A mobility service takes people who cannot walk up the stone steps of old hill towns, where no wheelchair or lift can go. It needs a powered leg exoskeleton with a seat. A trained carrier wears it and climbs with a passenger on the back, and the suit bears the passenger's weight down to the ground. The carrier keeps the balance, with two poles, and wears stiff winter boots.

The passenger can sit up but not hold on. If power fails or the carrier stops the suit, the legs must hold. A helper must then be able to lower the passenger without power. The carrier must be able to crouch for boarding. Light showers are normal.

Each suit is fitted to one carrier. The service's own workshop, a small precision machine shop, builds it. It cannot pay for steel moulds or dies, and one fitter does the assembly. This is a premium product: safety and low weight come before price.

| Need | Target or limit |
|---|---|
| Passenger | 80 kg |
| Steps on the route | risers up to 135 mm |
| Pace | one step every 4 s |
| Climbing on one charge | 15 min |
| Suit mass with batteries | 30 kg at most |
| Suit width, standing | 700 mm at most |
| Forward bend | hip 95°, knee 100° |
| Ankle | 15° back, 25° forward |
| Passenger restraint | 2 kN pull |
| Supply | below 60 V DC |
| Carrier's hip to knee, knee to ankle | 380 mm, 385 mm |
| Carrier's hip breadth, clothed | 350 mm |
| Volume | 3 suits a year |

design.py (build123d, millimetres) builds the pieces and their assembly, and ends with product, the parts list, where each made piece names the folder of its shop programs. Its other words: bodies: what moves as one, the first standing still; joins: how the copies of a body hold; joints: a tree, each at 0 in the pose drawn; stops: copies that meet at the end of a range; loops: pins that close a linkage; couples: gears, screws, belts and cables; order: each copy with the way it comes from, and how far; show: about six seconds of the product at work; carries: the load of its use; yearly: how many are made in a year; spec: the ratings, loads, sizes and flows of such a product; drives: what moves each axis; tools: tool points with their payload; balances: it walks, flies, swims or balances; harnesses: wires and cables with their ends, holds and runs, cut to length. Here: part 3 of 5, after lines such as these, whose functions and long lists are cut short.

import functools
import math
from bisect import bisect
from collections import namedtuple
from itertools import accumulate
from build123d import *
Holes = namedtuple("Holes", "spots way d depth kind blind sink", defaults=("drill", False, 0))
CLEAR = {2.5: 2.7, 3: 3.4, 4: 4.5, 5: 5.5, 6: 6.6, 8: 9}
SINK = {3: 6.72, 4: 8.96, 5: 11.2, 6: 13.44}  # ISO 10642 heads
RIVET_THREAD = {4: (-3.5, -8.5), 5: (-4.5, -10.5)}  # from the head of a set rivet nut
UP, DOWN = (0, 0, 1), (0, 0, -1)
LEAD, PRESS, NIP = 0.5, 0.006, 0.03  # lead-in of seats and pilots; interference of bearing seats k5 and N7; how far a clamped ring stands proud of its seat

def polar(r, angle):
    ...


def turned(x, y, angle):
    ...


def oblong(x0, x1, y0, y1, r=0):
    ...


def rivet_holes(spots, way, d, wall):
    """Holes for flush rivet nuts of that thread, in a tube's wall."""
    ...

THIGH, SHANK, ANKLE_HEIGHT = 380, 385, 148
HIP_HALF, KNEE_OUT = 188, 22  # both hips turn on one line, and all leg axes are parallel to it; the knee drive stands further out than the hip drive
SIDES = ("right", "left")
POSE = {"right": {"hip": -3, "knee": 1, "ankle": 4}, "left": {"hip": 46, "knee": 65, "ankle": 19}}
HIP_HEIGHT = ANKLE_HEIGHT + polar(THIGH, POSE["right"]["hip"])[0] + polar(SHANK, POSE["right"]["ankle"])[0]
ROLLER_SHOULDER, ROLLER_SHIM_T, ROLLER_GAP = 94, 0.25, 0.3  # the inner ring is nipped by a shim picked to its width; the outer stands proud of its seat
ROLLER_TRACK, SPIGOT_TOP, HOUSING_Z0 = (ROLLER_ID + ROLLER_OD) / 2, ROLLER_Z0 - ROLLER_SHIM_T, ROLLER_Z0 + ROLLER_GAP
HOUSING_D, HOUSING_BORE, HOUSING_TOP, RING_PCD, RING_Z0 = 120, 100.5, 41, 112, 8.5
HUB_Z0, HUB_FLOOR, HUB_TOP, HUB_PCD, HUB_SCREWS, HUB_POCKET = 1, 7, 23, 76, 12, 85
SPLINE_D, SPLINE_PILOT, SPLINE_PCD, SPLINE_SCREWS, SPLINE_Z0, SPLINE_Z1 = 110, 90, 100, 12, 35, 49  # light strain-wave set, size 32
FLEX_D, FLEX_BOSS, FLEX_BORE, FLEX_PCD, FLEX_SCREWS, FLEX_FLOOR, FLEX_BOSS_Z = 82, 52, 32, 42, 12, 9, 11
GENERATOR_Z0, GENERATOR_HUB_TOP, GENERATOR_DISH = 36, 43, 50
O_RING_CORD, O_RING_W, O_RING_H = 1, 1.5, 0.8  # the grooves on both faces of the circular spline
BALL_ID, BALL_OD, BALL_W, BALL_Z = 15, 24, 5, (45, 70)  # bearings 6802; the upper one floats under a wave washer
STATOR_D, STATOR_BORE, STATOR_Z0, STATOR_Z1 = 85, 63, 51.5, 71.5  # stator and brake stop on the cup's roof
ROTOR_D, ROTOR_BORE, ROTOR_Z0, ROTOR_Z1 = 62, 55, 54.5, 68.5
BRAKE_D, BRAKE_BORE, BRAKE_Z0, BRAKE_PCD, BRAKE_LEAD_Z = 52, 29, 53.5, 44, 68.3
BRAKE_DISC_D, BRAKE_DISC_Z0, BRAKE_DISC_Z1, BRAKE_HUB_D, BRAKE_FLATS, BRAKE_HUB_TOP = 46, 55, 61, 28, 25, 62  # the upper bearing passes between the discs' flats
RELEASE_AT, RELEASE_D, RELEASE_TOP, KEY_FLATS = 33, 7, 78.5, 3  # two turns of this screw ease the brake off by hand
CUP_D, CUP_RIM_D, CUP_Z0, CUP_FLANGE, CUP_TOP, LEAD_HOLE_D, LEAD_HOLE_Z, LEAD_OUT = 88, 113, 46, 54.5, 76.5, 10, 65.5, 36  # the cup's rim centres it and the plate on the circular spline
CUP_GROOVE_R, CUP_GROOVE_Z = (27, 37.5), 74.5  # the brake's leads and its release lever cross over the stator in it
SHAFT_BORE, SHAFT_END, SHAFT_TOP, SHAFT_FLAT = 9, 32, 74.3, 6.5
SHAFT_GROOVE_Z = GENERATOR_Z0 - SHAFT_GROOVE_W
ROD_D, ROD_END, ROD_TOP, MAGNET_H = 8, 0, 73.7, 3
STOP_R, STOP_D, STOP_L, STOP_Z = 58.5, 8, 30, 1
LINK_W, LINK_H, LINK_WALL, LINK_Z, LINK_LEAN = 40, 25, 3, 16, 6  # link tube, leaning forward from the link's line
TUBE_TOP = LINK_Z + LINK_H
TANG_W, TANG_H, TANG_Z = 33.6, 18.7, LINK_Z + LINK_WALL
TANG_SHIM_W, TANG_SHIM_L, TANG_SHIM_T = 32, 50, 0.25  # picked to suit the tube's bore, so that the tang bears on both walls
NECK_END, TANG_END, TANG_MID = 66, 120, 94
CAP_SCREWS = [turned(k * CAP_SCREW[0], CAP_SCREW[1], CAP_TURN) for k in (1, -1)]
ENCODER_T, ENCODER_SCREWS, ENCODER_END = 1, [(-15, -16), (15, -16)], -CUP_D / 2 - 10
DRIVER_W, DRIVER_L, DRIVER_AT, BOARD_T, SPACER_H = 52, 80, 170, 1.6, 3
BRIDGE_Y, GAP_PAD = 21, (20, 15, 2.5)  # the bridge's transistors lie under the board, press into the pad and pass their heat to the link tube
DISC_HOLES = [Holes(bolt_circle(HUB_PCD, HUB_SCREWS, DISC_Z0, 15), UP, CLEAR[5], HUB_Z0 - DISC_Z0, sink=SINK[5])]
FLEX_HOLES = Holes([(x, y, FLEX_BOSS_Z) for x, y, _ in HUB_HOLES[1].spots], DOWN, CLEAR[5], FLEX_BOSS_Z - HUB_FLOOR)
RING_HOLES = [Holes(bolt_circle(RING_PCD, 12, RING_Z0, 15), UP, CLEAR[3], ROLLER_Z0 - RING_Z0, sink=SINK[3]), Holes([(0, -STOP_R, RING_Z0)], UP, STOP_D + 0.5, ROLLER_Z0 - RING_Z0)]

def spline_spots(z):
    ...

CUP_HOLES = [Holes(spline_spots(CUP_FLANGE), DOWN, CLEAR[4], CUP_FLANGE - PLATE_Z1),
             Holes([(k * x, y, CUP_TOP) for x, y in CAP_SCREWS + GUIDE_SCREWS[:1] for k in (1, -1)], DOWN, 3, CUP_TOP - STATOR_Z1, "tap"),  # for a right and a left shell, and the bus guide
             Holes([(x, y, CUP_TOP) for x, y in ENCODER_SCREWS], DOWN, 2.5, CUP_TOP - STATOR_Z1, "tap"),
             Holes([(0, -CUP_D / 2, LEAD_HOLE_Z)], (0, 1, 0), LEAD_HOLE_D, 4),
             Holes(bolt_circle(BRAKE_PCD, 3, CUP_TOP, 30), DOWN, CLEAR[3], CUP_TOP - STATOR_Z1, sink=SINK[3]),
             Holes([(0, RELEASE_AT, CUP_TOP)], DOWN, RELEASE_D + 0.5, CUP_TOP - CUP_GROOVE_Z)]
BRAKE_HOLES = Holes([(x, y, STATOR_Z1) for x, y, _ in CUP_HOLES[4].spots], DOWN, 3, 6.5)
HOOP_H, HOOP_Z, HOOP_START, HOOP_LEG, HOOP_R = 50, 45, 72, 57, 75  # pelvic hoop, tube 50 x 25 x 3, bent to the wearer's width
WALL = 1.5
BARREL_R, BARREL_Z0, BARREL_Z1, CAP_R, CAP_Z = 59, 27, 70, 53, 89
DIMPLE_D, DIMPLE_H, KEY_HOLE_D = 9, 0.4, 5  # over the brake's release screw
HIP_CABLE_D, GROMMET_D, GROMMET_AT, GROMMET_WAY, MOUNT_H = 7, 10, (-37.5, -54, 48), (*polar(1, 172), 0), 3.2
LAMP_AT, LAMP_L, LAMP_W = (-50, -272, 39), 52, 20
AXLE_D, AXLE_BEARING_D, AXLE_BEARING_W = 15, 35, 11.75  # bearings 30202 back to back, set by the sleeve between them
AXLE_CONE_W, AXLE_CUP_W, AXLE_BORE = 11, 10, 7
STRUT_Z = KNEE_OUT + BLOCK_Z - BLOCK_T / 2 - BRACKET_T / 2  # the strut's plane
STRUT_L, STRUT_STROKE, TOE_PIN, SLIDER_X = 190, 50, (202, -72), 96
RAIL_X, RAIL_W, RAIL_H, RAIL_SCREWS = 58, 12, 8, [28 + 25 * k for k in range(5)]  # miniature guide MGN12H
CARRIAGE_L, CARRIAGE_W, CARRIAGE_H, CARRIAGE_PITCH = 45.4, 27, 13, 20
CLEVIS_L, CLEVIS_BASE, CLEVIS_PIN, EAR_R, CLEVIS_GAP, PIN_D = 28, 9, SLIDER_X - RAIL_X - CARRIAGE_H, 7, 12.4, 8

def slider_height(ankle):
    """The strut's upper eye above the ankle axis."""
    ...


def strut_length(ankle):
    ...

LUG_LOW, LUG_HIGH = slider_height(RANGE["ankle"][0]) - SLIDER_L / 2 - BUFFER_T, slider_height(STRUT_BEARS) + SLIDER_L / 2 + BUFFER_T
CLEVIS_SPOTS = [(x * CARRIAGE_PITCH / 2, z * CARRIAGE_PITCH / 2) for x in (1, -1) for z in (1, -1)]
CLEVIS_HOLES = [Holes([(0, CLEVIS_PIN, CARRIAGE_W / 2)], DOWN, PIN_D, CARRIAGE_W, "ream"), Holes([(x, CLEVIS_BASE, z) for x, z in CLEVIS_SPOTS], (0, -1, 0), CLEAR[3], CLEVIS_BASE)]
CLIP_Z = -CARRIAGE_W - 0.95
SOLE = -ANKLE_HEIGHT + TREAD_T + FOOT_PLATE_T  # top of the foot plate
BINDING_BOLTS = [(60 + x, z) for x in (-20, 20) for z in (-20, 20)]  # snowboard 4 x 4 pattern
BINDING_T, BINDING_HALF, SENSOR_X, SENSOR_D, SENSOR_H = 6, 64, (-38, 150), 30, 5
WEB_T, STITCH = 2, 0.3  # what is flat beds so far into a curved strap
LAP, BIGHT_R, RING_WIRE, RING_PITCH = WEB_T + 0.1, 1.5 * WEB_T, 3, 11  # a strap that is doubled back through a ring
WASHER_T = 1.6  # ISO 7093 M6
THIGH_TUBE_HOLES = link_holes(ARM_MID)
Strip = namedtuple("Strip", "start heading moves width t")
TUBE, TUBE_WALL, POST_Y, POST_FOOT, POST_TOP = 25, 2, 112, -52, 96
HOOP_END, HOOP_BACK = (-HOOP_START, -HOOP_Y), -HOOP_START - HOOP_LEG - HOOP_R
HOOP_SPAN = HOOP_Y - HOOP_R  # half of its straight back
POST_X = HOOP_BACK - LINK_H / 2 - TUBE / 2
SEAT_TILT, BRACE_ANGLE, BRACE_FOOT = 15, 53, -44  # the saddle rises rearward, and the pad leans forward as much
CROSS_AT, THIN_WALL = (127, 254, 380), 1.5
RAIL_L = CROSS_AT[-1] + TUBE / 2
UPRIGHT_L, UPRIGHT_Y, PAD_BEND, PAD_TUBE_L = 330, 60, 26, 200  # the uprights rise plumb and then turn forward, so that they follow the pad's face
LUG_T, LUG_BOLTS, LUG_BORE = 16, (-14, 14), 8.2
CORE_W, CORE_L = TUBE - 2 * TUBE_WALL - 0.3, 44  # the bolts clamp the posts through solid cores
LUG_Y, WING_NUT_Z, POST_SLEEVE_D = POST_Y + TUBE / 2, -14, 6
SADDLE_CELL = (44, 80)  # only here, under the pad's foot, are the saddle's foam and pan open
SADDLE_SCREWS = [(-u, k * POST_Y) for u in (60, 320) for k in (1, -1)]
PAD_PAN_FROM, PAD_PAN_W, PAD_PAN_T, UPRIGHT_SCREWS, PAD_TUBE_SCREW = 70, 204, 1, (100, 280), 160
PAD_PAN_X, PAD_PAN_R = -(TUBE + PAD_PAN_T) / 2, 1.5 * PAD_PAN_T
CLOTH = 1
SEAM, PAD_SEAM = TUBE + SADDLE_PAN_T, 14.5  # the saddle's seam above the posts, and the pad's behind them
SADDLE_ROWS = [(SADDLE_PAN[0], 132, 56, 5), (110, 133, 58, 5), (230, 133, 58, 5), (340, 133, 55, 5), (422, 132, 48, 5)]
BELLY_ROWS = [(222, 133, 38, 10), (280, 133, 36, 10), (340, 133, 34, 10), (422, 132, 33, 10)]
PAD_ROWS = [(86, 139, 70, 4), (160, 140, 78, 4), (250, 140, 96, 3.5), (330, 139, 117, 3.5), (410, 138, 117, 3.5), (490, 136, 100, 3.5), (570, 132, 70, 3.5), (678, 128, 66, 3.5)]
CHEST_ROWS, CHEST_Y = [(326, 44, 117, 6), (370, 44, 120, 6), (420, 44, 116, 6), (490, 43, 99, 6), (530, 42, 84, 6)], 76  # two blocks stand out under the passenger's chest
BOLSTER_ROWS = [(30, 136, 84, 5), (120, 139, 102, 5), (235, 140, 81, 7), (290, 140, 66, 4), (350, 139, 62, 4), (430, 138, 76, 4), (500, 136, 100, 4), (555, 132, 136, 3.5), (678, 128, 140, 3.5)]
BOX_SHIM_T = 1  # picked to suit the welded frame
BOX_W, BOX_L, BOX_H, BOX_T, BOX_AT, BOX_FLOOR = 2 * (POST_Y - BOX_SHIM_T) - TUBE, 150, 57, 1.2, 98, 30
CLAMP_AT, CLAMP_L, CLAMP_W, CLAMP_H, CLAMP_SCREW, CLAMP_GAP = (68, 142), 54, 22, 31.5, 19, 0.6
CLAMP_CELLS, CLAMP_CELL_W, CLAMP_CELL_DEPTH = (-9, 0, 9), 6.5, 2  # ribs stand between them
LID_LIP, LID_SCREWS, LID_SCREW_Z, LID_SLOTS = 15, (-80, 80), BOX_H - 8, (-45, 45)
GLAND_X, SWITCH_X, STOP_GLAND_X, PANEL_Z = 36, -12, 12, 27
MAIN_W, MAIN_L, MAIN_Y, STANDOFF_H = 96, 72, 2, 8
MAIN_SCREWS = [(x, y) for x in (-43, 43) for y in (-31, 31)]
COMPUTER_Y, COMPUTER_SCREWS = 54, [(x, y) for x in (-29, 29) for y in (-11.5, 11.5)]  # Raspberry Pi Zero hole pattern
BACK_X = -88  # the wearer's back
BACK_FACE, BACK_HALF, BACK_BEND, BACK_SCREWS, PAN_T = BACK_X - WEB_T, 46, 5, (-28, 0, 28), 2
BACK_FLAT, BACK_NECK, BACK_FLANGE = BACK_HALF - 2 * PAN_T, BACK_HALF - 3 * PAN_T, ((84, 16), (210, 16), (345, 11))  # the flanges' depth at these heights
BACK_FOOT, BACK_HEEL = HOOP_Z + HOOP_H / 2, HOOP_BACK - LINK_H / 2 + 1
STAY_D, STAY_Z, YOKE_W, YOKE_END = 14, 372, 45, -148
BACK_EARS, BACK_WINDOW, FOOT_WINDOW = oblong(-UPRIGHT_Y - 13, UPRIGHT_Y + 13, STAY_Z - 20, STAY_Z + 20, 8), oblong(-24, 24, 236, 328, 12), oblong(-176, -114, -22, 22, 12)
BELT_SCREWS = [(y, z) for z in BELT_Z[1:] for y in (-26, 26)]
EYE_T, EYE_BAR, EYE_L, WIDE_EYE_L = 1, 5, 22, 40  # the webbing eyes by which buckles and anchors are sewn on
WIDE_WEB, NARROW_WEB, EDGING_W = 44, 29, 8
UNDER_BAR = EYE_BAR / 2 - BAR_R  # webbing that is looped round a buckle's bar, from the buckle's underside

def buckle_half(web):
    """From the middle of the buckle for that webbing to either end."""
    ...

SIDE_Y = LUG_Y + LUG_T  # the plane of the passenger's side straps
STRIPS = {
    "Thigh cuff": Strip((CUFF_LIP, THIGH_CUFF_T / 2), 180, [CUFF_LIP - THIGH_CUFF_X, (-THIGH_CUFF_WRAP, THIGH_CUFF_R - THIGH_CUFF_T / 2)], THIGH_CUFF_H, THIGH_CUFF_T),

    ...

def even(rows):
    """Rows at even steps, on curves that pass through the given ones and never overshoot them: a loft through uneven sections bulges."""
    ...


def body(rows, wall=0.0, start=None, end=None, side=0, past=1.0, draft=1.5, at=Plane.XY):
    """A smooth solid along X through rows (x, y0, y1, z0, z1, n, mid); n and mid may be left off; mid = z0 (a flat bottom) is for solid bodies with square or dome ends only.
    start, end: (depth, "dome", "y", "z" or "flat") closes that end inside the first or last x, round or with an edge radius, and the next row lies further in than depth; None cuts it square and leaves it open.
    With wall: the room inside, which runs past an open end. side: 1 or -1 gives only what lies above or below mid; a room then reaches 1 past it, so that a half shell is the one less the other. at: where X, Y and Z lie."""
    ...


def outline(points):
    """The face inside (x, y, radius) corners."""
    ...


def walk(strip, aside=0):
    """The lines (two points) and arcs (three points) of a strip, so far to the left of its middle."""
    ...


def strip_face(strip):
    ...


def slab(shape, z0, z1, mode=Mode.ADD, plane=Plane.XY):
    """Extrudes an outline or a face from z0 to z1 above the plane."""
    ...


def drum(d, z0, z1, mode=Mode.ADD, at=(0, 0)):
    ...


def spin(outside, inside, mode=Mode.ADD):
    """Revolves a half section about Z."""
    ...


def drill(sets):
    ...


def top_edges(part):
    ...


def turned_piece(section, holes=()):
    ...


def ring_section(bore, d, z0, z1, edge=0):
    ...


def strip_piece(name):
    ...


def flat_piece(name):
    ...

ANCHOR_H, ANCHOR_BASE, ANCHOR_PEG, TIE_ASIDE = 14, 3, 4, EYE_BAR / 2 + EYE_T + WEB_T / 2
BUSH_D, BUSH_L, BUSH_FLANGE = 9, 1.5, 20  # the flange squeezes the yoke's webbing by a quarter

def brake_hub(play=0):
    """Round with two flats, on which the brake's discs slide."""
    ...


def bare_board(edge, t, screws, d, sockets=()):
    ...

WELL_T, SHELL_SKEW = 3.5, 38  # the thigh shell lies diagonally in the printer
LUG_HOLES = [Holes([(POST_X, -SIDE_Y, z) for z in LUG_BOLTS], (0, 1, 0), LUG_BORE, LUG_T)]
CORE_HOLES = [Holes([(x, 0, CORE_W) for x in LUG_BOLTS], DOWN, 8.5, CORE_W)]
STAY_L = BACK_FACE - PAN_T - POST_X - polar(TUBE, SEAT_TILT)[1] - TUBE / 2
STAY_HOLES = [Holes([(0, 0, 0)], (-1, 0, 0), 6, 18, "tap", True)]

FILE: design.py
def make_carrier_lug():
    with BuildPart() as lug:
        slab(oblong(POST_X - TUBE / 2 - 2, HOOP_BACK + HOOP_R / 2, -SIDE_Y, -LUG_Y, 2), 2 - HOOP_H / 2, HOOP_H / 2 - 2)
        drum(2 * HOOP_R + LINK_H, -HOOP_H, HOOP_H, Mode.SUBTRACT, (HOOP_BACK + HOOP_R, -HOOP_SPAN))
        drill(LUG_HOLES)
    return lug.part


def make_post_core():
    with BuildPart() as core:
        slab(oblong(-CORE_L / 2, CORE_L / 2, -CORE_W / 2, CORE_W / 2, 6), 0, CORE_W)
        drill(CORE_HOLES)
    return core.part


def make_back_stay():
    """Runs from the back plate through the bolster to an upright"""
    with BuildPart() as stay:
        with BuildSketch(Plane.YZ):
            Circle(STAY_D / 2)
        extrude(amount=-STAY_L)
        drill(STAY_HOLES)
    return stay.part


BRACE_START = TUBE / 2 / polar(1, BRACE_ANGLE)[0]
BRACE_END = polar(POST_TOP - BRACE_FOOT, SEAT_TILT)[0] / polar(1, BRACE_ANGLE - SEAT_TILT)[1]
VENT_D = 3  # a tube that its welds close is vented and drained at both ends of its underside
# Square tubes along Z: from, to, mitre at each end, holes.
TUBES = {
    "Carrier post": (POST_FOOT, POST_TOP, 0, -SEAT_TILT, [Holes([(0, -TUBE / 2, HOOP_Z + z) for z in LUG_BOLTS], (0, 1, 0), LUG_BORE, TUBE),
                                                          Holes([(0, -TUBE / 2, WING_NUT_Z)], (0, 1, 0), POST_SLEEVE_D + 0.2, TUBE)]),
    "Saddle brace": (BRACE_START, BRACE_END, BRACE_ANGLE, BRACE_ANGLE - SEAT_TILT - 90, [Holes([(-TUBE / 2, 0, s) for s in (BRACE_START, BRACE_END)], (1, 0, 0), VENT_D, THIN_WALL)]),
    "Saddle rail": (-TUBE / 2, RAIL_L, 0, 0, [rivet_holes([(TUBE / 2, 0, -x) for x, y in SADDLE_SCREWS if y > 0], (-1, 0, 0), 4, TUBE_WALL)]),
    **dict.fromkeys(("Front tube", "Cross tube"), (TUBE / 2 - POST_Y, POST_Y - TUBE / 2, 0, 0, [Holes([(0, -TUBE / 2, k * (POST_Y - TUBE)) for k in (1, -1)], (0, 1, 0), VENT_D, TUBE_WALL)])),
    "Back upright": (0, UPRIGHT_L, -SEAT_TILT, -PAD_BEND / 2, [rivet_holes([(-TUBE / 2, 0, s) for s in UPRIGHT_SCREWS], (1, 0, 0), 4, THIN_WALL)]),
    "Pad tube": (0, PAD_TUBE_L, PAD_BEND / 2, 0, [rivet_holes([(-TUBE / 2, 0, PAD_TUBE_SCREW)], (1, 0, 0), 4, THIN_WALL)]),
}
WALLS = dict.fromkeys(TUBES, THIN_WALL) | dict.fromkeys(("Carrier post", "Saddle rail", "Front tube"), TUBE_WALL)


def square_tube(name):
    z0, z1, first, last, holes = TUBES[name]
    rise0, rise1 = (TUBE / 2 * math.tan(math.radians(m)) for m in (first, last))
    with BuildPart() as tube:
        slab([(-TUBE / 2, z0 - rise0, 0), (TUBE / 2, z0 + rise0, 0), (TUBE / 2, z1 + rise1, 0), (-TUBE / 2, z1 - rise1, 0)], -TUBE / 2, TUBE / 2, plane=Plane.XZ)
        bore = TUBE / 2 - WALLS[name]
        slab(oblong(-bore, bore, -bore, bore), z0 - TUBE, z1 + TUBE, Mode.SUBTRACT)
        if holes:
            drill(holes)
    return tube.part


CUSHIONS = {"Saddle": (SADDLE_ROWS, (20, "flat")), "Belly": (BELLY_ROWS, (20, "flat")), "Pad": (PAD_ROWS, (60, "flat")), "Bolster": (BOLSTER_ROWS, (60, "flat"))}
PUNCHED = {"Bolster": [Holes([(296, k * UPRIGHT_Y, 70) for k in (1, -1)], DOWN, 25, 40)]}  # for the stays


@functools.cache
def cushion(name, wall):
    """A cushion above its seam, along X; with the cloth's thickness as wall, the room under the cloth."""
    rows, end = CUSHIONS[name]
    whole = body([(x, -half, half, -high, high, n, 0) for x, half, high, n in rows], wall, end=end, side=1, draft=2)
    for y in (-CHEST_Y, CHEST_Y) if name == "Pad" else ():
        whole += body([(x, y - half, y + half, -high, high, n, 30) for x, half, high, n in CHEST_ROWS], wall, (26, "flat"), (14, "flat"), side=1, draft=4)
    return whole


def cloth_cover(name):
    with BuildPart() as cover:
        add(cushion(name, 0))
        add(cushion(name, CLOTH), mode=Mode.SUBTRACT)
        if name in PUNCHED:
            drill(PUNCHED[name])
    return cover.part


FOAM_SKIN, BOLSTER_RIBS = 14, (200, 500)


def in_pad(point):
    """A point of the uprights' plane along the pad, and above its seam."""
    x, y = turned(point.X, point.Y, SEAT_TILT)
    return TUBE + y, -x - PAD_SEAM, 0


@functools.cache
def foam_hollows(name):
    """Where the passenger bears, the foam is solid down to a pan: 55 on the saddle, 33 to 55 on the pad. The bolster only fills the room toward the wearer, and is cored"""
    rows, end = CUSHIONS[name]
    inside = rows[0][1] - FOAM_SKIN
    with BuildPart() as cells:
        if name == "Saddle":
            extrude(Plane.XY.offset(-1) * outline(oblong(*SADDLE_CELL, -inside, inside, 10)), rows[0][2] - 22, taper=2)
        elif name == "Pad":  # the room behind the pan
            pan = STRIPS["Pad pan"]
            lower, bend, upper = walk(pan._replace(start=(PAD_PAN_X, 20), moves=[pan.moves[0] + PAD_PAN_FROM - 20, pan.moves[1], pan.moves[2] + 2]), PAD_PAN_T / 2)
            face = [in_pad(point) for point in (lower[0], bend[1], upper[1])]
            slab([(face[0][0], -1, 0), *face, (face[2][0] + 3, -1, 0)], -inside, inside, plane=Plane.XZ)
            slab([(-inside, -1, 0), (inside, -1, 0), *[(k * PAD_PAN_W / 2, face[1][1] + 3, 0) for k in (1, -1)]], 0, rows[-1][0], Mode.INTERSECT, Plane.YZ)
        else:
            add(body([(x, FOAM_SKIN - half, half - FOAM_SKIN, FOAM_SKIN - high, high - FOAM_SKIN, n, -1) for x, half, high, n in rows], side=1, draft=2))
            last = rows[-1][0] - end[0] / 2 - 10
            for x0, x1 in [(-20, rows[0][0] + 14), *[(x - 7, x + 7) for x in BOLSTER_RIBS], (last, last + 100)]:
                slab([(x0, -2, 0), (x1, -2, 0), (x1 + 4, 150, 0), (x0 - 4, 150, 0)], -200, 200, Mode.SUBTRACT, Plane.XZ)
            half = UPRIGHT_Y + TUBE / 2 + 3  # a recess for the uprights' feet
            extrude(Plane.XY.offset(-1) * outline(oblong(0, 60, -half, half, 5)), PAD_SEAM + TUBE / 2 + 2, taper=2)
    return cells.part


def foam_core(name):
    with BuildPart() as foam:
        add(cushion(name, CLOTH))
        slab(oblong(CUSHIONS[name][0][0][0], 800, -200, 200), 0, 200, Mode.INTERSECT)
        add(foam_hollows(name), mode=Mode.SUBTRACT)
        if name in PUNCHED:
            drill(PUNCHED[name])
    return foam.part


BACK_HOLES = [Holes([(HOOP_BACK, y, BACK_FOOT + PAN_T) for y in BACK_SCREWS], DOWN, CLEAR[5], PAN_T),
              Holes([(BACK_FACE, k * UPRIGHT_Y, STAY_Z) for k in (-1, 1)], (-1, 0, 0), 7, PAN_T),
              Holes([(BACK_FACE - PAN_T, y, z) for y, z in BELT_SCREWS], (1, 0, 0), 5.4, PAN_T)]  # for clinch nuts M4


def make_back_plate():
    mid, low, high = BACK_FACE - PAN_T / 2, BACK_FLANGE[0], BACK_FLANGE[-1]
    spine = Strip((BACK_HEEL, BACK_FOOT + PAN_T / 2), 0, [mid - BACK_BEND - BACK_HEEL, (90, BACK_BEND), STAY_Z - BACK_FOOT - BACK_BEND], 0, PAN_T)
    channel = Strip((BACK_FACE - low[1], PAN_T / 2 - BACK_HALF), 0, [low[1] - 2 * PAN_T, (90, 1.5 * PAN_T), 2 * BACK_FLAT, (90, 1.5 * PAN_T), low[1] - 2 * PAN_T], 0, PAN_T)
    with BuildPart() as plate:
        slab(strip_face(channel), low[0], high[0])
        slab([(BACK_X, low[0], 0), *[(BACK_FACE - depth, z, 0) for z, depth in BACK_FLANGE], (BACK_X, high[0], 0)], -BACK_HALF, BACK_HALF, Mode.INTERSECT, Plane.XZ)
        slab(strip_face(spine), -BACK_NECK, BACK_NECK, plane=Plane.XZ)
        slab(BACK_EARS, BACK_FACE - PAN_T, BACK_FACE, plane=Plane.YZ)
        slab(BACK_WINDOW, BACK_FACE - PAN_T, BACK_FACE, Mode.SUBTRACT, Plane.YZ)
        slab(FOOT_WINDOW, BACK_FOOT, BACK_FOOT + PAN_T, Mode.SUBTRACT)
        drill(BACK_HOLES)
    return plate.part


# Holes of the box: in the floor (x, y, d), in the sides (y, z, d), in the lower and the upper end (x, z, d).
BOX_FLOOR_HOLES = [(x, y + MAIN_Y, 4.2) for x, y in MAIN_SCREWS] + [(x, y + COMPUTER_Y, 4.2) for x, y in COMPUTER_SCREWS]
BOX_SIDE_HOLES = [(s - BOX_AT, BOX_FLOOR + k * CLAMP_SCREW, 5.4) for s in CLAMP_AT for k in (1, -1)]
BOX_END_HOLES = {1: [(x, LID_SCREW_Z, 4.2) for x in LID_SCREWS]}
BOX_END_HOLES[-1] = BOX_END_HOLES[1] + [(x, PANEL_Z, 12.2) for x in (-GLAND_X, GLAND_X, SWITCH_X, STOP_GLAND_X)]
BOX_FLAT_X, BOX_FLAT_Y, BOX_END_H = BOX_W / 2 - 2 * BOX_T, BOX_L / 2 - 2 * BOX_T, BOX_H - 2  # the flat of the floor; the ends stay under the lid's bends
BOX_RELIEF = 2


def make_box_tray():
    def channel(width, height):
        return strip_face(Strip((BOX_T / 2 - width / 2, height), -90, [height - 2 * BOX_T, (90, 1.5 * BOX_T), width - 4 * BOX_T, (90, 1.5 * BOX_T), height - 2 * BOX_T], 0, BOX_T))
    with BuildPart() as tray:
        extrude(Plane.XZ * channel(BOX_W, BOX_H), BOX_FLAT_Y - BOX_RELIEF, both=True)
        extrude(Plane.YZ * channel(BOX_L, BOX_END_H), BOX_FLAT_X - BOX_RELIEF, both=True)
        drill([Holes([(x, y, 0)], UP, d, BOX_T) for x, y, d in BOX_FLOOR_HOLES])
        for k in (1, -1):
            drill([Holes([(k * BOX_W / 2, y, z)], (-k, 0, 0), d, BOX_T) for y, z, d in BOX_SIDE_HOLES])
            drill([Holes([(x, k * BOX_L / 2, z)], (0, -k, 0), d, BOX_T) for x, z, d in BOX_END_HOLES[k]])
    return tray.part


def make_box_clamp():
    """Straddles a brace; its feet stop short of the box, so that the screws squeeze the tube."""
    with BuildPart() as clamp:
        slab(oblong(-CLAMP_L / 2, CLAMP_L / 2, -CLAMP_W / 2, CLAMP_W / 2, 2), CLAMP_GAP, CLAMP_H)
        slab(oblong(-TUBE / 2 - 0.2, TUBE / 2 + 0.2, -CLAMP_W, CLAMP_W), 0, TUBE + BOX_SHIM_T, Mode.SUBTRACT)
        for x in CLAMP_CELLS:
            slab(oblong(x - CLAMP_CELL_W / 2, x + CLAMP_CELL_W / 2, 3 - CLAMP_W / 2, CLAMP_W / 2 - 3, 2.2), CLAMP_H - CLAMP_CELL_DEPTH, CLAMP_H, Mode.SUBTRACT)
        drill(CLAMP_HOLES)
    return clamp.part


CLAMP_HOLES = [Holes([(k * CLAMP_SCREW, 0, CLAMP_GAP) for k in (1, -1)], UP, CLEAR[4], CLAMP_H - CLAMP_GAP)]


def make_foot_plate():
    return flat_piece("Foot plate")


def make_heel_tread():
    return flat_piece("Heel tread")


def make_toe_tread():
    return flat_piece("Toe tread")


def make_tang_shim():
    return flat_piece("Tang shim")


def make_bearing_shim():
    return flat_piece("Bearing shim")


def make_hip_pad():
    return flat_piece("Hip pad")


def make_box_shim():
    return flat_piece("Box shim")


def make_saddle_pan():
    return flat_piece("Saddle pan")


def make_pad_pan():
    return strip_piece("Pad pan")


def make_saddle_skirt():
    return flat_piece("Saddle skirt")


def make_side_strap():
    return strip_piece("Side strap")


def make_buckle_tab():
    return strip_piece("Buckle tab")


def make_belt_tab():
    return strip_piece("Belt tab")


def make_buckle_anchor():
    return flat_piece("Buckle anchor")


def make_belt_anchor():
    return flat_piece("Belt anchor")


def make_belt_edging():
    return strip_piece("Belt edging")


def make_chest_belt_pad():
    return flat_piece("Chest belt pad")


def make_shoulder_tie():
    return flat_piece("Shoulder tie")


def make_strap_tail():
    return flat_piece("Strap tail")


def make_chest_strap():
    return flat_piece("Chest strap")


def make_thigh_cuff():
    return strip_piece("Thigh cuff")


def make_ring_strap():
    return strip_piece("Ring strap")


def make_box_lid():
    return strip_piece("Box lid")


def make_thigh_pad():
    return strip_piece("Thigh pad")


def make_thigh_strap():
    return strip_piece("Thigh strap")


def make_shin_pad():
    return strip_piece("Shin pad")


def make_calf_pad():
    return strip_piece("Calf pad")


def make_shin_strap():
    return strip_piece("Shin strap")


def make_wide_eye():
    return strip_piece("Wide eye")


def make_narrow_eye():
    return strip_piece("Narrow eye")


def make_corset():
    return strip_piece("Corset")


def make_corset_belt():
    return strip_piece("Corset belt")


def make_chest_plate():
    return strip_piece("Chest plate")


def make_shoulder_strap():
    return strip_piece("Shoulder strap")


def make_shoulder_web():
    return strip_piece("Shoulder web")


def make_yoke():
    return strip_piece("Yoke")


def make_hip_strap():
    return strip_piece("Hip strap")


def make_lock_strap():
    return strip_piece("Lock strap")


def make_hip_belt():
    return strip_piece("Hip belt")


def make_chest_belt():
    return strip_piece("Chest belt")


def make_carrier_post():
    return square_tube("Carrier post")


def make_saddle_brace():
    return square_tube("Saddle brace")


def make_saddle_rail():
    return square_tube("Saddle rail")


def make_front_tube():
    return square_tube("Front tube")


def make_cross_tube():
    return square_tube("Cross tube")


def make_back_upright():
    return square_tube("Back upright")


def make_pad_tube():
    return square_tube("Pad tube")


def make_saddle_cloth():
    return cloth_cover("Saddle")


def make_saddle_foam():
    return foam_core("Saddle")


def make_belly_cloth():
    return cloth_cover("Belly")


def make_pad_cloth():
    return cloth_cover("Pad")


def make_pad_foam():
    return foam_core("Pad")


def make_bolster_cloth():
    return cloth_cover("Bolster")


def make_bolster_foam():
    return foam_core("Bolster")


# ---------------------------------------------------------------- bought parts
def make_screw(name):
    """Socket screws: ISO4762 cap, ISO7380 button, ISO10642 countersunk."""
    kind, size = name.split(" M")
    d, length = map(float, size.split("x"))
    shank = [(0.4 * d, -length), (d / 2, 0.1 * d - length)]
    if kind == "ISO10642":
        head, top = [(d / 2, (d - SINK[d]) / 2), (SINK[d] / 2, 0)], 0
    elif kind == "ISO7380":
        r, top = {2.5: 4.7, 3: 5.7, 4: 7.6, 5: 9.5, 6: 10.5, 8: 14}[d] / 2, 0.55 * d
        head = [(d / 2, 0), (r, 0), (r, 0.08 * d), (0.85 * r, 0.28 * d), (0.45 * r, top)]
    else:
        r, top = {2.5: 4.5, 3: 5.5, 4: 7, 5: 8.5, 6: 10, 8: 13}[d] / 2, d
        head = [(d / 2, 0), (r, 0), (r, top)]
    with BuildPart() as screw:
        spin(shank + head, [(0, -length), (0, top)])
        with BuildSketch(Plane.XY.offset(top)):
            RegularPolygon(0.36 * d, 6)
        extrude(amount=-0.35 * d, mode=Mode.SUBTRACT)
    return screw.part


def make_ring(bore, d, z0, z1, edge=0):
    return turned_piece(ring_section(bore, d, z0, z1, edge))


def make_ball_ring(outer):
    r, half = 8.6 + 0.05 * outer, 1 + 0.03 * outer
    track = [(r, 0), (r, BALL_W / 2 - half), (r + 0.7, BALL_W / 2 - half), (r + 0.7, BALL_W / 2 + half), (r, BALL_W / 2 + half), (r, BALL_W)]
    outside, inside = ring_section(BALL_ID, BALL_OD, 0, BALL_W)
    return turned_piece((outside, track) if outer else (track, inside))


def make_taper_ring(outer):
    """Cup, or cone with its rollers, from the cup's back face."""
    def track(z):
        return 12.9 + 0.1 * outer + z / 4, z
    z0, z1 = (0, AXLE_CUP_W) if outer else (AXLE_BEARING_W - AXLE_CONE_W, AXLE_BEARING_W)
    outside, inside = ring_section(AXLE_D, AXLE_BEARING_D, z0, z1)
    return turned_piece((outside, [track(z0), track(z1)]) if outer else ([track(z0), track(z1)], inside))


def make_nut(d, flats, height, edge=0):
    with BuildPart() as nut:
        with BuildSketch():
            RegularPolygon(flats / 2, 6, major_radius=False)
            Circle(d / 2, mode=Mode.SUBTRACT)
        extrude(amount=height)
        if edge:
            spin([(flats / 2 - 0.1, 0), (0.6 * flats, edge), (0.6 * flats, height - edge), (flats / 2 - 0.1, height)], [(0, 0), (0, height)], Mode.INTERSECT)
    return nut.part


def make_clinch_nut(d, shank, outside, height):
    return turned_piece(([(shank / 2, -0.9), (shank / 2, 0), (outside / 2, 0), (outside / 2, height)], [(d / 2, -0.9), (d / 2, height)]))


def make_o_ring():
    with BuildPart() as ring:
        Torus((SPLINE_PILOT + O_RING_CORD) / 2, O_RING_CORD / 2)
    return ring.part


def make_rivet_nut(d):
    r, (start, end) = d / 2 + 1, RIVET_THREAD[d]
    return turned_piece(([(r, end), (r, -0.5), (r + 0.5, 0)], [(d / 2, end), (d / 2, start), (r - 0.6, start), (r - 0.6, 0)]))


def make_e_clip(groove, outside, t):
    with BuildPart() as clip:
        spin(*ring_section(groove, outside, 0, t))
        slab(oblong(0, outside, -0.43 * groove, 0.43 * groove), 0, t, Mode.SUBTRACT)
    return clip.part


def make_circular_spline():
    with BuildPart() as spline:
        spin(*ring_section(FLEX_D + 0.4, SPLINE_D - 0.02, HOUSING_TOP, SPLINE_Z1, 0.3))
        spin(*ring_section(FLEX_D + 0.4, SPLINE_PILOT - 0.02, SPLINE_Z0, SPLINE_Z1, 0.3))
        spin(*ring_section(SPLINE_PILOT, SPLINE_PILOT + 2 * O_RING_W, SPLINE_Z1 - O_RING_H, SPLINE_Z1), Mode.SUBTRACT)
        drill([Holes(spline_spots(SPLINE_Z1), DOWN, CLEAR[4], SPLINE_Z1 - HOUSING_TOP)])
    return spline.part


def make_flexspline():
    boss, r, top = FLEX_BOSS / 2 - 0.01, FLEX_D / 2, SPLINE_Z1 - LEAD
    section = ([(boss - LEAD, HUB_FLOOR), (boss, HUB_FLOOR + LEAD), (boss, FLEX_FLOOR), (r, FLEX_FLOOR), (r, top)],
               [(FLEX_BORE / 2, HUB_FLOOR), (FLEX_BORE / 2, FLEX_BOSS_Z), (boss + 0.5, FLEX_BOSS_Z), (boss + 0.5, FLEX_FLOOR + 0.5), (r - 0.4, FLEX_FLOOR + 0.5), (r - 0.4, top)])
    return turned_piece(section, [FLEX_HOLES])


def make_wave_generator():
    with BuildPart() as generator:
        spin(*ring_section(BALL_ID, FLEX_D - 1, GENERATOR_Z0, SPLINE_Z1 - LEAD))
        drum(GENERATOR_DISH, GENERATOR_HUB_TOP, SPLINE_Z1, Mode.SUBTRACT)
        slab(oblong(-6, 6, SHAFT_FLAT, 10), GENERATOR_Z0, GENERATOR_HUB_TOP)
    return generator.part


def make_stator():
    with BuildPart() as stator:
        spin(*ring_section(STATOR_BORE, STATOR_D - 0.05, STATOR_Z0, STATOR_Z1, LEAD))
        slab(oblong(-6, 6, -STATOR_D, -LEAD_OUT), LEAD_HOLE_Z - 6, STATOR_Z1, Mode.SUBTRACT)  # where the leads leave the potting
        slab(oblong(-3, 3, -STATOR_D, 2.5 - LEAD_OUT), BRAKE_LEAD_Z - 1.5, STATOR_Z1, Mode.SUBTRACT)
    return stator.part


def make_brake():
    """Coil, springs, armature and end plate; a tongue holds its leads clear of the rotor, and the release lever lies opposite"""
    low, high, rim = STATOR_Z1 + 0.4, CUP_GROOVE_Z - 0.3, BRAKE_D / 2 - 1
    root = [(28, high), (28, STATOR_Z1 - 0.3), (rim, STATOR_Z1 - 0.3), (rim, ROTOR_Z1 + 1), (31, ROTOR_Z1 + 1), (31, low)]
    tongue = [(LEAD_OUT - 2, low), (LEAD_OUT - 2, BRAKE_LEAD_Z - 1), (LEAD_OUT, BRAKE_LEAD_Z - 1), (LEAD_OUT, high)]
    lever = [(RELEASE_AT + RELEASE_D / 2, z) for z in (low, high)]
    with BuildPart() as brake:
        spin(*ring_section(BRAKE_BORE, BRAKE_D, BRAKE_Z0, STATOR_Z1, 0.3))
        drum(BRAKE_DISC_D + 1, BRAKE_DISC_Z0 - 0.1, BRAKE_DISC_Z1 + 0.1, Mode.SUBTRACT)
        slab([(-r, z, 0) for r, z in root + tongue], -2.5, 2.5, plane=Plane.YZ)
        slab([(r, z, 0) for r, z in root + lever], -4, 4, plane=Plane.YZ)
        drill([BRAKE_HOLES])
    return brake.part


def make_brake_release():
    """The head of the captive screw in the brake's release lever."""
    with BuildPart() as screw:
        spin(*ring_section(0, RELEASE_D, CUP_GROOVE_Z - 0.3, RELEASE_TOP))
        chamfer(top_edges(screw), LEAD)
        with BuildSketch(Plane.XY.offset(RELEASE_TOP)):
            RegularPolygon(KEY_FLATS / 2, 6, major_radius=False)
        extrude(amount=-KEY_FLATS, mode=Mode.SUBTRACT)
    return screw.part


KEY_ARMS, KEY_BEND, KEY_CLIP = (58, 15), 5, (24, 8, 5.5)  # ISO 2936


def make_release_key():
    """Its long arm lies along X."""
    path = walk(Strip((KEY_ARMS[0] / 2, 0), 180, [KEY_ARMS[0], (90, KEY_BEND), KEY_ARMS[1]], 0, 0))
    with BuildPart() as key:
        with BuildSketch(Plane.YZ.offset(KEY_ARMS[0] / 2)):
            RegularPolygon(KEY_FLATS / 2, 6, major_radius=False, rotation=30)
        sweep(path=Wire([Edge.make_line(*run) if len(run) == 2 else Edge.make_three_point_arc(*run) for run in path]))
    return key.part


def make_key_clip():
    length, width, height = KEY_CLIP
    with BuildPart() as clip:
        add(make_block(length, width, height, 1))
        slab(oblong(-length, length, -KEY_FLATS / 2, KEY_FLATS / 2), KEY_FLATS * (1 - 1 / math.sqrt(3)), height, Mode.SUBTRACT)
    return clip.part


def make_brake_disc():
    with BuildPart() as disc:
        drum(BRAKE_DISC_D, BRAKE_DISC_Z0, BRAKE_DISC_Z1)
        slab(brake_hub(0.05), BRAKE_DISC_Z0, BRAKE_DISC_Z1, Mode.SUBTRACT)
        chamfer(disc.faces().sort_by(Axis.Z)[0].inner_wires()[0].edges(), LEAD)
    return disc.part


RAIL_FROM, RAIL_TO, RAIL_SEAT = LUG_LOW + 4.5, LUG_HIGH - 4.5, 3.5


def make_guide_rail():
    with BuildPart() as rail:
        slab(oblong(RAIL_X, RAIL_X + RAIL_H, RAIL_FROM, RAIL_TO), -RAIL_W / 2, RAIL_W / 2)
        for z in (-RAIL_W / 2, RAIL_W / 2 - 1):  # ball tracks
            slab(oblong(RAIL_X + 4.5, RAIL_X + 6.5, RAIL_FROM, RAIL_TO), z, z + 1, Mode.SUBTRACT)
        for d, depth in ((3.5, RAIL_H), (6, RAIL_H - RAIL_SEAT)):
            drill([Holes([(RAIL_X + RAIL_H, h, 0) for h in RAIL_SCREWS], (-1, 0, 0), d, depth)])
    return rail.part


def make_guide_carriage():
    """Drawn in the clevis's frame: its face at y = 0, the rail along X."""
    with BuildPart() as carriage:
        slab(oblong(-CARRIAGE_L / 2, CARRIAGE_L / 2, 3 - CARRIAGE_H, 0, 1.5), -CARRIAGE_W / 2, CARRIAGE_W / 2)
        for y0, y1, half in ((0, 4.55, RAIL_W / 2 + 0.05), (4.55, 6.45, RAIL_W / 2 - 0.95), (6.45, RAIL_H + 0.05, RAIL_W / 2 + 0.05)):
            slab(oblong(-CARRIAGE_L, CARRIAGE_L, y0 - CARRIAGE_H, y1 - CARRIAGE_H), -half, half, Mode.SUBTRACT)
        drill([Holes([(x, 0, z) for x, z in CLEVIS_SPOTS], (0, -1, 0), 3, 3.5)])
    return carriage.part


EYE_W, CAN_D, CAN_END, STRUT_SHAFT_D = 12, 38, 122, 26
PISTON_D, PISTON_AT, PISTON_H = 32, 88, 8
CAN_FLOOR = STRUT_L - PISTON_AT - PISTON_H - STRUT_STROKE


def strut_eye(r):
    slab([(-r, -r, r), (30, -r, 0), (30, r, 0), (-r, r, r)], -EYE_W / 2, EYE_W / 2)
    drum(PIN_D, -EYE_W, EYE_W, Mode.SUBTRACT)


def make_strut_can():
    """The air can, along X from its eye."""
    with BuildPart() as can:
        strut_eye(13)
        revolve(outline([(20, 0, 0), (20, CAN_D / 2 - 4, 0), (28, CAN_D / 2, 3), (CAN_END - 6, CAN_D / 2, 3), (CAN_END, CAN_D / 2 - 3, 0), (CAN_END, STRUT_SHAFT_D / 2 + 0.05, 0),
                         (STRUT_L - PISTON_AT, STRUT_SHAFT_D / 2 + 0.05, 0), (STRUT_L - PISTON_AT, PISTON_D / 2 + 0.05, 0), (CAN_FLOOR, PISTON_D / 2 + 0.05, 0), (CAN_FLOOR, 0, 0)]), Axis.X)
        slab(oblong(8, 24, 0, 20, 2), -EYE_W / 2, EYE_W / 2)
    return can.part


def make_strut_valve():
    return turned_piece(([(3, 0), (3, 4), (4.5, 4), (4.5, 12), (3.5, 13)], [(0, 0), (0, 13)]))


def make_strut_lever():
    with BuildPart() as lever:
        slab([(10, 20, 0), (20, 20, 0), (20, 24, 0), (40, 24, 1), (40, 28, 1), (10, 29, 2)], -4, 4)
    return lever.part

def make_strut_shaft():
    """The damper shaft, along X from its eye."""
    with BuildPart() as shaft:
        strut_eye(11)
        revolve(outline([(18, 0, 0), (18, STRUT_SHAFT_D / 2, 2), (PISTON_AT, STRUT_SHAFT_D / 2, 0), (PISTON_AT, PISTON_D / 2, 0), (PISTON_AT + PISTON_H, PISTON_D / 2, 0), (PISTON_AT + PISTON_H, 0, 0)]), Axis.X)
    return shaft.part


def make_binding():
    """Base, side walls and heel loop, in the foot's frame about the boot's middle."""
    def plan(inset, front):
        return [(-86 + inset, inset - BINDING_HALF, 58 - inset), (front, inset - BINDING_HALF, 5), (front, BINDING_HALF - inset, 5), (-86 + inset, BINDING_HALF - inset, 58 - inset)]
    with BuildPart() as binding:
        slab(plan(0, 190), 30, -SOLE, plane=Plane.XZ)
        slab(plan(6, 220), 20, -SOLE - BINDING_T, Mode.SUBTRACT, Plane.XZ)
        slab([(-100, -36, 0), (-100, -78, 0), (-68, -88, 15), (-54, SOLE, 0), (190, SOLE, 0), (186, -126, 0), (150, -102, 25), (70, -106, 120), (-20, -66, 100)], -70, 70, Mode.INTERSECT)
        slab([(-36, -122, 4), (45, -122, 3), (-30, -96, 6)], -70, 70, Mode.SUBTRACT)
        drill([Holes([(x, SOLE + BINDING_T, z) for x, z in BINDING_BOLTS], (0, -1, 0), CLEAR[6], BINDING_T, sink=SINK[6])])
    return binding.part


LADDER_T, LADDER_W, LADDER_TEETH = 3, 20, 16
LADDER_R = BINDING_HALF - 6 - LADDER_T / 2
BOOT_STRAPS = {"Instep strap": ((-16, -84), 46, 74, 66), "Toe strap": ((128, -113), 24, 54, 66)}  # pivot, slope, straight length, pad width
RATCHETS = {"Instep strap": (-90, -16), "Toe strap": (-52, 0)}  # where on the arch each sits, and how far along its tangent


def make_boot_strap(name):
    """Ladder and pad, arching along X from the pivots on Y."""
    *_, reach, pad = BOOT_STRAPS[name]
    with BuildPart() as strap:
        extrude(strip_face(Strip((-6, -LADDER_R), 0, [reach + 6, (180, LADDER_R), reach + 6], 0, LADDER_T)), LADDER_W / 2, both=True)
        with BuildSketch(Plane((reach, 0, 0), x_dir=(*polar(1, -72), 0), z_dir=(*polar(1, -162), 0))):
            add(outline([(LADDER_R - 14, -pad / 2, 3), (LADDER_R - 5, -pad / 2, 4), (LADDER_R + 3, 0, 70), (LADDER_R - 5, pad / 2, 4), (LADDER_R - 14, pad / 2, 3), (LADDER_R - 8, 0, 70)]))
        revolve(axis=Axis((reach, 0, 0), UP), revolution_arc=144)
        with Locations((reach, 0)), PolarLocations(LADDER_R + LADDER_T / 2, LADDER_TEETH, RATCHETS[name][0] + 16, 70):
            Box(2.4, 2, LADDER_W - 4)
        if name == "Instep strap":  # the ladder's free tongue
            extrude(strip_face(Strip((reach + LADDER_R, 0), 84, [20, (-25, 60)], 0, LADDER_T)), LADDER_W / 2 - 1, both=True)
    return strap.part


def make_ratchet():
    with BuildPart() as ratchet:
        slab([(-20, 0, 0), (20, 0, 0), (24, 13, 3), (2, 14, 10), (-20, 7, 2)], -12, 12, plane=Plane.XZ)
        for x0, x1 in ((-15, -3), (3, 18)):
            slab(oblong(x0, x1, -7, 7, 3), 4, 20, Mode.SUBTRACT)
    return ratchet.part


def make_buckle(web):
    end, slot = buckle_half(web), (web + 1) / 2
    half = slot + 4
    with BuildPart() as buckle:
        slab(oblong(-end, end, -half, half, 5), 0, 11)
        fillet(top_edges(buckle), 2.5)
        for k in (1, -1):
            slab(oblong(k * (end - 9), k * (end - EYE_BAR), -slot, slot), 0, 11, Mode.SUBTRACT)
            slab(oblong(k * (end - 9), k * 2 * half, -slot, slot), EYE_BAR, 11, Mode.SUBTRACT)
            slab(oblong(-0.4 * half, 0.4 * half, k * (half - 5), k * (half + 5), 3), 0, 11, Mode.SUBTRACT)
        slab(oblong(0.55 * half, 0.55 * half + 1, -half, half), 9, 11, Mode.SUBTRACT)
    return buckle.part


def make_strap_ring(width):
    """An oblong ring with its bars along Y."""
    r = RING_WIRE / 2
    with BuildPart() as ring:
        slab(oblong(-RING_PITCH / 2 - r, RING_PITCH / 2 + r, -width / 2 - 1 - 2 * r, width / 2 + 1 + 2 * r, 2 * r + 1), -r, r)
        slab(oblong(r - RING_PITCH / 2, RING_PITCH / 2 - r, -width / 2 - 1, width / 2 + 1, 1), -r, r, Mode.SUBTRACT)
        fillet(ring.edges().filter_by(Plane.XY), r - 0.1)
    return ring.part


def make_web_slide(width):
    half, under = width / 2 + 0.5, STITCH - WEB_T
    with BuildPart() as slide:
        slab(oblong(-10, 10, -half - 3, half + 3, 3), 0, 4)
        slab(oblong(-1.5, 1.5, -half - 3, half + 3), under - 1.2, 0)  # the middle bar passes under the webbing
        slab(oblong(-6, 6, -half, half, 1.5), under, 4, Mode.SUBTRACT)
    return slide.part


def make_block(length, width, height, r):
    with BuildPart() as block:
        slab(oblong(-length / 2, length / 2, -width / 2, width / 2, r), 0, height)
    return block.part


def make_lamp():
    with BuildPart() as lamp:
        slab(oblong(-LAMP_W / 2, LAMP_W / 2, -LAMP_L / 2, LAMP_L / 2, 2), 0, 1.5)
        slab(oblong(2 - LAMP_W / 2, LAMP_W / 2 - 2, 2 - LAMP_L / 2, LAMP_L / 2 - 2), -9, 0)
        slab(oblong(-LAMP_W, LAMP_W, -0.6, 0.6), 0.7, 2, Mode.SUBTRACT)
    return lamp.part


def make_tie_mount():
    """The wires lie on it along X."""
    with BuildPart() as mount:
        slab(oblong(-5, 5, -5, 5, 1), 0, MOUNT_H)
        slab(oblong(-1.8, 1.8, -5, 5), 0.8, MOUNT_H - 1, Mode.SUBTRACT)
    return mount.part


def make_grommet():
    half, r = WALL / 2 + 0.2, GROMMET_D / 2
    return turned_piece(([(r + 0.8, -half - 2), (r + 0.8, -half), (r, -half), (r, half), (r + 1.5, half), (r + 1.5, half + 2), (r - 1, half + 6)], [(HIP_CABLE_D / 2, -half - 2), (HIP_CABLE_D / 2, half + 6)]))


def make_lead_bush():
    r = LEAD_HOLE_D / 2
    return turned_piece(([(r, -2), (r, 0), (r + 0.8, 0), (r + 0.8, 1)], [(r - 0.7, -2), (r - 0.7, 1)]))


def make_tube_plug():
    bore = TUBE / 2 - TUBE_WALL
    with BuildPart() as plug:
        slab(oblong(-TUBE / 2, TUBE / 2, -TUBE / 2, TUBE / 2, 2), -3, 0)
        slab(oblong(-bore, bore, -bore, bore, 2), 0, 11)
    return plug.part


def make_gland(cable):
    with BuildPart() as gland:
        add(make_nut(12, 15, 3.5))
        spin([(6, -8), (6, 5.5), (8.35, 5.5), (8.35, 16), (6, 22)], [(cable / 2, -8), (cable / 2, 22)])
    return gland.part


def make_panel_switch(knob, height):
    """A switch for a 12 mm panel hole, the panel's face at z = 0."""
    return turned_piece(([(5, -18), (5, -8), (6, -8), (6, 0), (7.5, 0), (7.5, 3), (4, 3), (4, height - 6), (knob / 2, height - 6), (knob / 2, height - 2), (knob / 2 - 2, height)], [(0, -18), (0, height)]))


STOP_BOX, STOP_LEAD_D = (30, 34, 20), 3.4


def make_stop_button():
    """A mushroom button in its own case."""
    top = STOP_BOX[2]
    with BuildPart() as button:
        add(make_block(*STOP_BOX, 5))
        spin([(7, top), (7, top + 6), (14.5, top + 6), (14.5, top + 11), (11, top + 14)], [(0, top), (0, top + 14)])
    return button.part


def make_anchor_bush():
    return turned_piece(([(BUSH_D / 2, 0), (BUSH_D / 2, BUSH_L), (BUSH_FLANGE / 2, BUSH_L), (BUSH_FLANGE / 2, BUSH_L + WASHER_T)], [(3.2, 0), (3.2, BUSH_L + WASHER_T)]))


def make_wing_nut():
    with BuildPart() as nut:
        spin([(4, 0), (3.2, 4.6)], [(0, 0), (0, 4.6)])
        for k in (1, -1):
            slab([(k * 2.5, 0.5, 0), (k * 10, 4, 2), (k * 10, 10.5, 3), (k * 5, 10, 1.5), (k * 2.5, 4.6, 0)], -0.9, 0.9, plane=Plane.XZ)
        drum(4, 0, 11, Mode.SUBTRACT)
    return nut.part


def make_hem_stud():
    return turned_piece(([(3.5, 0), (3.5, 1), (2, 2)], [(0, 0), (0, 2)]))


def make_computer():
    with BuildPart() as computer:
        add(bare_board(oblong(-32.5, 32.5, -15, 15, 3), BOARD_T, COMPUTER_SCREWS, 2.75))
        slab(oblong(-14, -2, -6, 6), BOARD_T, BOARD_T + 1.5)
        slab(oblong(8, 20, -3, 3), BOARD_T, BOARD_T + 6)
    return computer.part


def make_strap_anchor():
    with BuildPart() as anchor:
        slab(oblong(-20, 20, 0, ANCHOR_H, 2), -EYE_BAR / 2, EYE_BAR / 2, plane=Plane.XZ)
        slab(oblong(-15, 15, ANCHOR_BASE, ANCHOR_H - EYE_BAR, 1), -3, 3, Mode.SUBTRACT, Plane.XZ)
        drum(ANCHOR_PEG - 0.1, -LINK_WALL, 1)
    return anchor.part


U_ROD, U_INSIDE, U_BEND, U_TIP, U_PLATE = 3, 25.4, 3, 20, (38, 8, 2)
U_HALF, U_TOP = (U_INSIDE + U_ROD) / 2, HOOP_H + ANCHOR_BASE + U_ROD / 2


def make_u_bolt():
    """Passes through the strap anchor's slot and clamps it to the hoop, whose underside is at z = 0."""
    leg = U_TIP + U_TOP - U_BEND
    path = walk(Strip((-U_HALF, -U_TIP), 90, [leg, (-90, U_BEND), 2 * (U_HALF - U_BEND), (-90, U_BEND), leg], 0, 0))
    with BuildPart() as bolt:
        with BuildSketch(Plane((-U_HALF, 0, -U_TIP))):
            Circle(U_ROD / 2)
        sweep(path=Plane.XZ * Wire([Edge.make_line(*run) if len(run) == 2 else Edge.make_three_point_arc(*run) for run in path]))
    return bolt.part


def make_u_bolt_plate():
    with BuildPart() as plate:
        add(make_block(*U_PLATE, 2))
        drill([Holes([(k * U_HALF, 0, 0) for k in (1, -1)], UP, CLEAR[3], U_PLATE[2])])
    return plate.part


def make_lock_nut():
    with BuildPart() as nut:
        add(make_nut(8, 13, 6.8))
        spin([(6.1, 6.8), (5.2, 9.2)], [(4, 6.8), (4, 9.2)])
    return nut.part


# ---------------------------------------------------------------- where each copy stands
Copy = namedtuple("Copy", "name place body tag")
COPIES = {}


def put(piece, body, tag, *places):
    listed = COPIES.setdefault(piece, [])
    for place in places:
        listed.append(Copy(f"{piece}-{len(listed) + 1}", place, body, tag))


def named(piece, tag=""):
    """The copies of a piece whose tag begins so."""
    return [c.name for c in COPIES[piece] if c.tag.startswith(tag)]


def one(piece, tag=""):
    return named(piece, tag)[0]


def place_of(name):
    piece, _, number = name.rpartition("-")
    return COPIES[piece][int(number) - 1].place


def facing(at, way, x=None):
    return Plane(at, x_dir=x, z_dir=way).location


def heads(holes, above=0):
    """Screws that enter these holes, their heads so far above the mouths."""
    return [facing(Vector(spot) - Vector(holes.way) * above, -Vector(holes.way)) for spot in holes.spots]


def handed(side, place, even="x"):
    """A place of the right side on that side; even names the piece's own axis that is mirrored."""
    if side == "right":
        return place
    plane = Plane(place)
    at, x, z = (Vector(v.X, -v.Y, v.Z) for v in (plane.origin, plane.x_dir, plane.z_dir))
    return facing(at, -z if even == "z" else z, -x if even == "x" else x)


class Frame:
    """A link's frame on one side, in which copies, points and directions are given as on the right."""

    def __init__(self, side, body, place, tag=None):
        self.side, self.body, self.place, self.tag = side, body, place, tag or side

    def on(self, place=Location(), body=None, tag=None):
        return Frame(self.side, body or self.body, self.place * place, f"{self.side} {tag}" if tag else self.tag)

    def put(self, piece, *places, even="x", tag=""):
        put(piece.format(self.side), self.body, f"{self.tag} {tag}".strip(), *[handed(self.side, self.place * p, even) for p in places or [Location()]])

    def point(self, *at):
        return [round(v, 4) for v in handed(self.side, self.place * Pos(*at)).position]

    def way(self, *along):
        return [round(v, 6) for v in Plane(handed(self.side, self.place * facing((0, 0, 0), along))).z_dir]


TRUNK = Frame("right", "pelvis", Pos(0, 0, HIP_HEIGHT), "trunk")
SEAT = TRUNK.on(Pos(POST_X, 0, POST_TOP) * Rot(0, SEAT_TILT, 0))
BRACE = TRUNK.on(Pos(POST_X, 0, BRACE_FOOT) * Rot(0, BRACE_ANGLE - 90, 0))
BOX = BRACE.on(facing((BOX_FLOOR, 0, BOX_AT), (-1, 0, 0), (0, -1, 0)))
UPRIGHT, LEAN = Rot(90, 0, 0), Rot(0, 0, LINK_LEAN)
Leg = namedtuple("Leg", "pelvis thigh hip arm shank knee ankle foot slider can shaft")


def leg_frames(side):
    pose = POSE[side]
    pelvis = Frame(side, "pelvis", Pos(0, -HIP_HALF, HIP_HEIGHT) * UPRIGHT)
    thigh = pelvis.on(Rot(0, 0, pose["hip"]), f"{side} thigh")
    arm = thigh.on(Pos(0, -THIGH, KNEE_OUT))
    shank = arm.on(Rot(0, 0, -pose["knee"]), f"{side} shank")
    ankle = shank.on(Pos(0, -SHANK, -KNEE_OUT))
    foot = ankle.on(Rot(0, 0, pose["ankle"]), f"{side} foot")
    eye, toe = (SLIDER_X, slider_height(pose["ankle"])), turned(*TOE_PIN, pose["ankle"])
    slider = ankle.on(Pos(*eye, STRUT_Z) * Rot(0, 0, -90) * Pos(0, -CLEVIS_PIN), f"{side} slider")
    can = ankle.on(Pos(*eye, STRUT_Z) * Rot(0, 0, math.degrees(math.atan2(toe[1] - eye[1], toe[0] - eye[0]))), f"{side} strut can")
    shaft = can.on(Pos(strut_length(pose["ankle"]), 0) * Rot(0, 0, 180), f"{side} strut shaft")
    return Leg(pelvis, thigh, thigh.on(LEAN, tag="hip"), arm, shank, shank.on(LEAN, tag="knee"), ankle, foot, slider, can, shaft)


LEGS = {side: leg_frames(side) for side in SIDES}
FITTINGS = {}  # what is fixed to a copy on the bench: fitting, join


def fix(frame, piece, host, how, *places):
    """Puts fittings on the host's latest copy."""
    frame.put(piece, *places)
    FITTINGS.setdefault(COPIES[host.format(frame.side)][-1].name, []).extend((copy.name, how) for copy in COPIES[piece][-len(places):])


def shim_tang(frame, host, under):
    fix(frame, "Tang shim", host, "glue", under * Pos(0, 0, TANG_H + TANG_SHIM_T / 2))


def place_drive(case, output):
    rotor = case.on(body=f"{case.tag} rotor")
    for piece in ("Drive housing", "Roller outer ring", "Bearing ring", "Lip seal", "Circular spline", "Motor plate", "Stator", "Brake", "Motor cup"):
        case.put(piece)
    for piece in ("Output hub", "Roller inner ring", "Flexspline", "Sensor rod"):
        output.put(piece)
    for piece in ("Rotor shaft", "Rotor", "Brake disc", "Wave generator"):
        rotor.put(piece)
    rotor.put("Rotor bearing inner", *[Pos(0, 0, z) for z in BALL_Z])
    case.put("Rotor bearing outer", *[Pos(0, 0, z) for z in BALL_Z])
    case.put("Wave washer", Pos(0, 0, BALL_Z[1] + BALL_W))
    rotor.put("Shaft clip", Pos(0, 0, SHAFT_GROOVE_Z + 0.02), even="y")
    shim_tang(case, "Drive housing", Pos(0, -TANG_MID, TANG_Z))
    output.put("Bearing shim", Pos(0, 0, SPIGOT_TOP + ROLLER_SHIM_T / 2))
    case.put("Lead bush", *heads(CUP_HOLES[3]))
    case.put("O-ring", *[Pos(0, 0, z - O_RING_H / 2) for z in (HOUSING_TOP, SPLINE_Z1)])
    case.put("Brake release", Pos(0, RELEASE_AT))
    case.put("Release seal", Pos(0, RELEASE_AT, CUP_TOP))
    case.put("Key plug", Pos(0, RELEASE_AT, CAP_Z - DIMPLE_H))
    case.put("Stop pin", Pos(0, -STOP_R, STOP_Z))
    case.put("Encoder board", Pos(0, 0, CUP_TOP))
    case.put("Driver board", Pos(0, -DRIVER_AT, TUBE_TOP + SPACER_H))
    case.put("Gap pad", Pos(0, BRIDGE_Y - DRIVER_AT, TUBE_TOP))
    case.put("Board spacer", *heads(THIGH_TUBE_HOLES[1]))
    output.put("Sensor magnet", Pos(0, 0, ROD_TOP - MAGNET_H))  # magnetised across its diameter
    output.put("Sunk screw M5x10", *heads(DISC_HOLES[0]))
    output.put("Cap screw M5x10", *heads(FLEX_HOLES))
    case.put("Sunk screw M3x10", *heads(RING_HOLES[0]), tag="ring")
    case.put("Sunk screw M3x10", *heads(CUP_HOLES[4]), tag="brake")
    case.put("Cap screw M4x20", *heads(CUP_HOLES[0]))
    case.put("Button screw M2.5x4", *heads(CUP_HOLES[2], ENCODER_T))
    case.put("Button screw M3x8", *heads(THIGH_TUBE_HOLES[1], SPACER_H + BOARD_T), tag="driver")
    case.put("Shell screw", *[Pos(x, y, CUP_TOP + WELL_T + 0.5) for x, y in CAP_SCREWS], tag="shell")


def place_clevis(frame, piece, screw):
    frame.put(piece, even="z")
    frame.put("Strut pin", Pos(0, CLEVIS_PIN, CARRIAGE_W / 2))
    frame.put("Pin clip", Pos(0, CLEVIS_PIN, CARRIAGE_W / 2 + CLIP_Z + 0.02) * Rot(0, 0, -90), even="y")
    frame.put(screw, *heads(CLEVIS_HOLES[1]))


TIES, SKIN = {}, {}


def tie_mount(frame, name, at, up, along):
    frame.put("Tie mount", facing(at, up, along), even="y")
    TIES[frame.side, name] = COPIES["Tie mount"][-1].name, frame.on(facing(at, up, along))


def place_buckle(frame, piece, ends, place):
    web, eye, lift = {"Buckle": (WIDE_WEB, "Wide eye", WEB_T / 2 - UNDER_BAR), "Small buckle": (NARROW_WEB, "Narrow eye", EYE_T)}[piece]
    buckle = frame.on(place * Pos(0, 0, lift))
    buckle.put(piece, even="y")
    buckle.put(eye, *[Rot(0, 0, angle) * Pos(buckle_half(web), 0) * UPRIGHT for angle in ends], even="z")


def cuff_frame(link, height):
    return link.on(Pos(0, height, LINK_Z) * Rot(-90, 0, 0))


def on_ring(r, angle, z=0):
    return facing((*polar(r, angle), z), (*polar(1, angle), 0), (*polar(1, angle + 90), 0))


def ring_place(circle, angle, z=0):
    return Pos(*circle[:2]) * on_ring(circle[2] + BIGHT_R, angle, z)
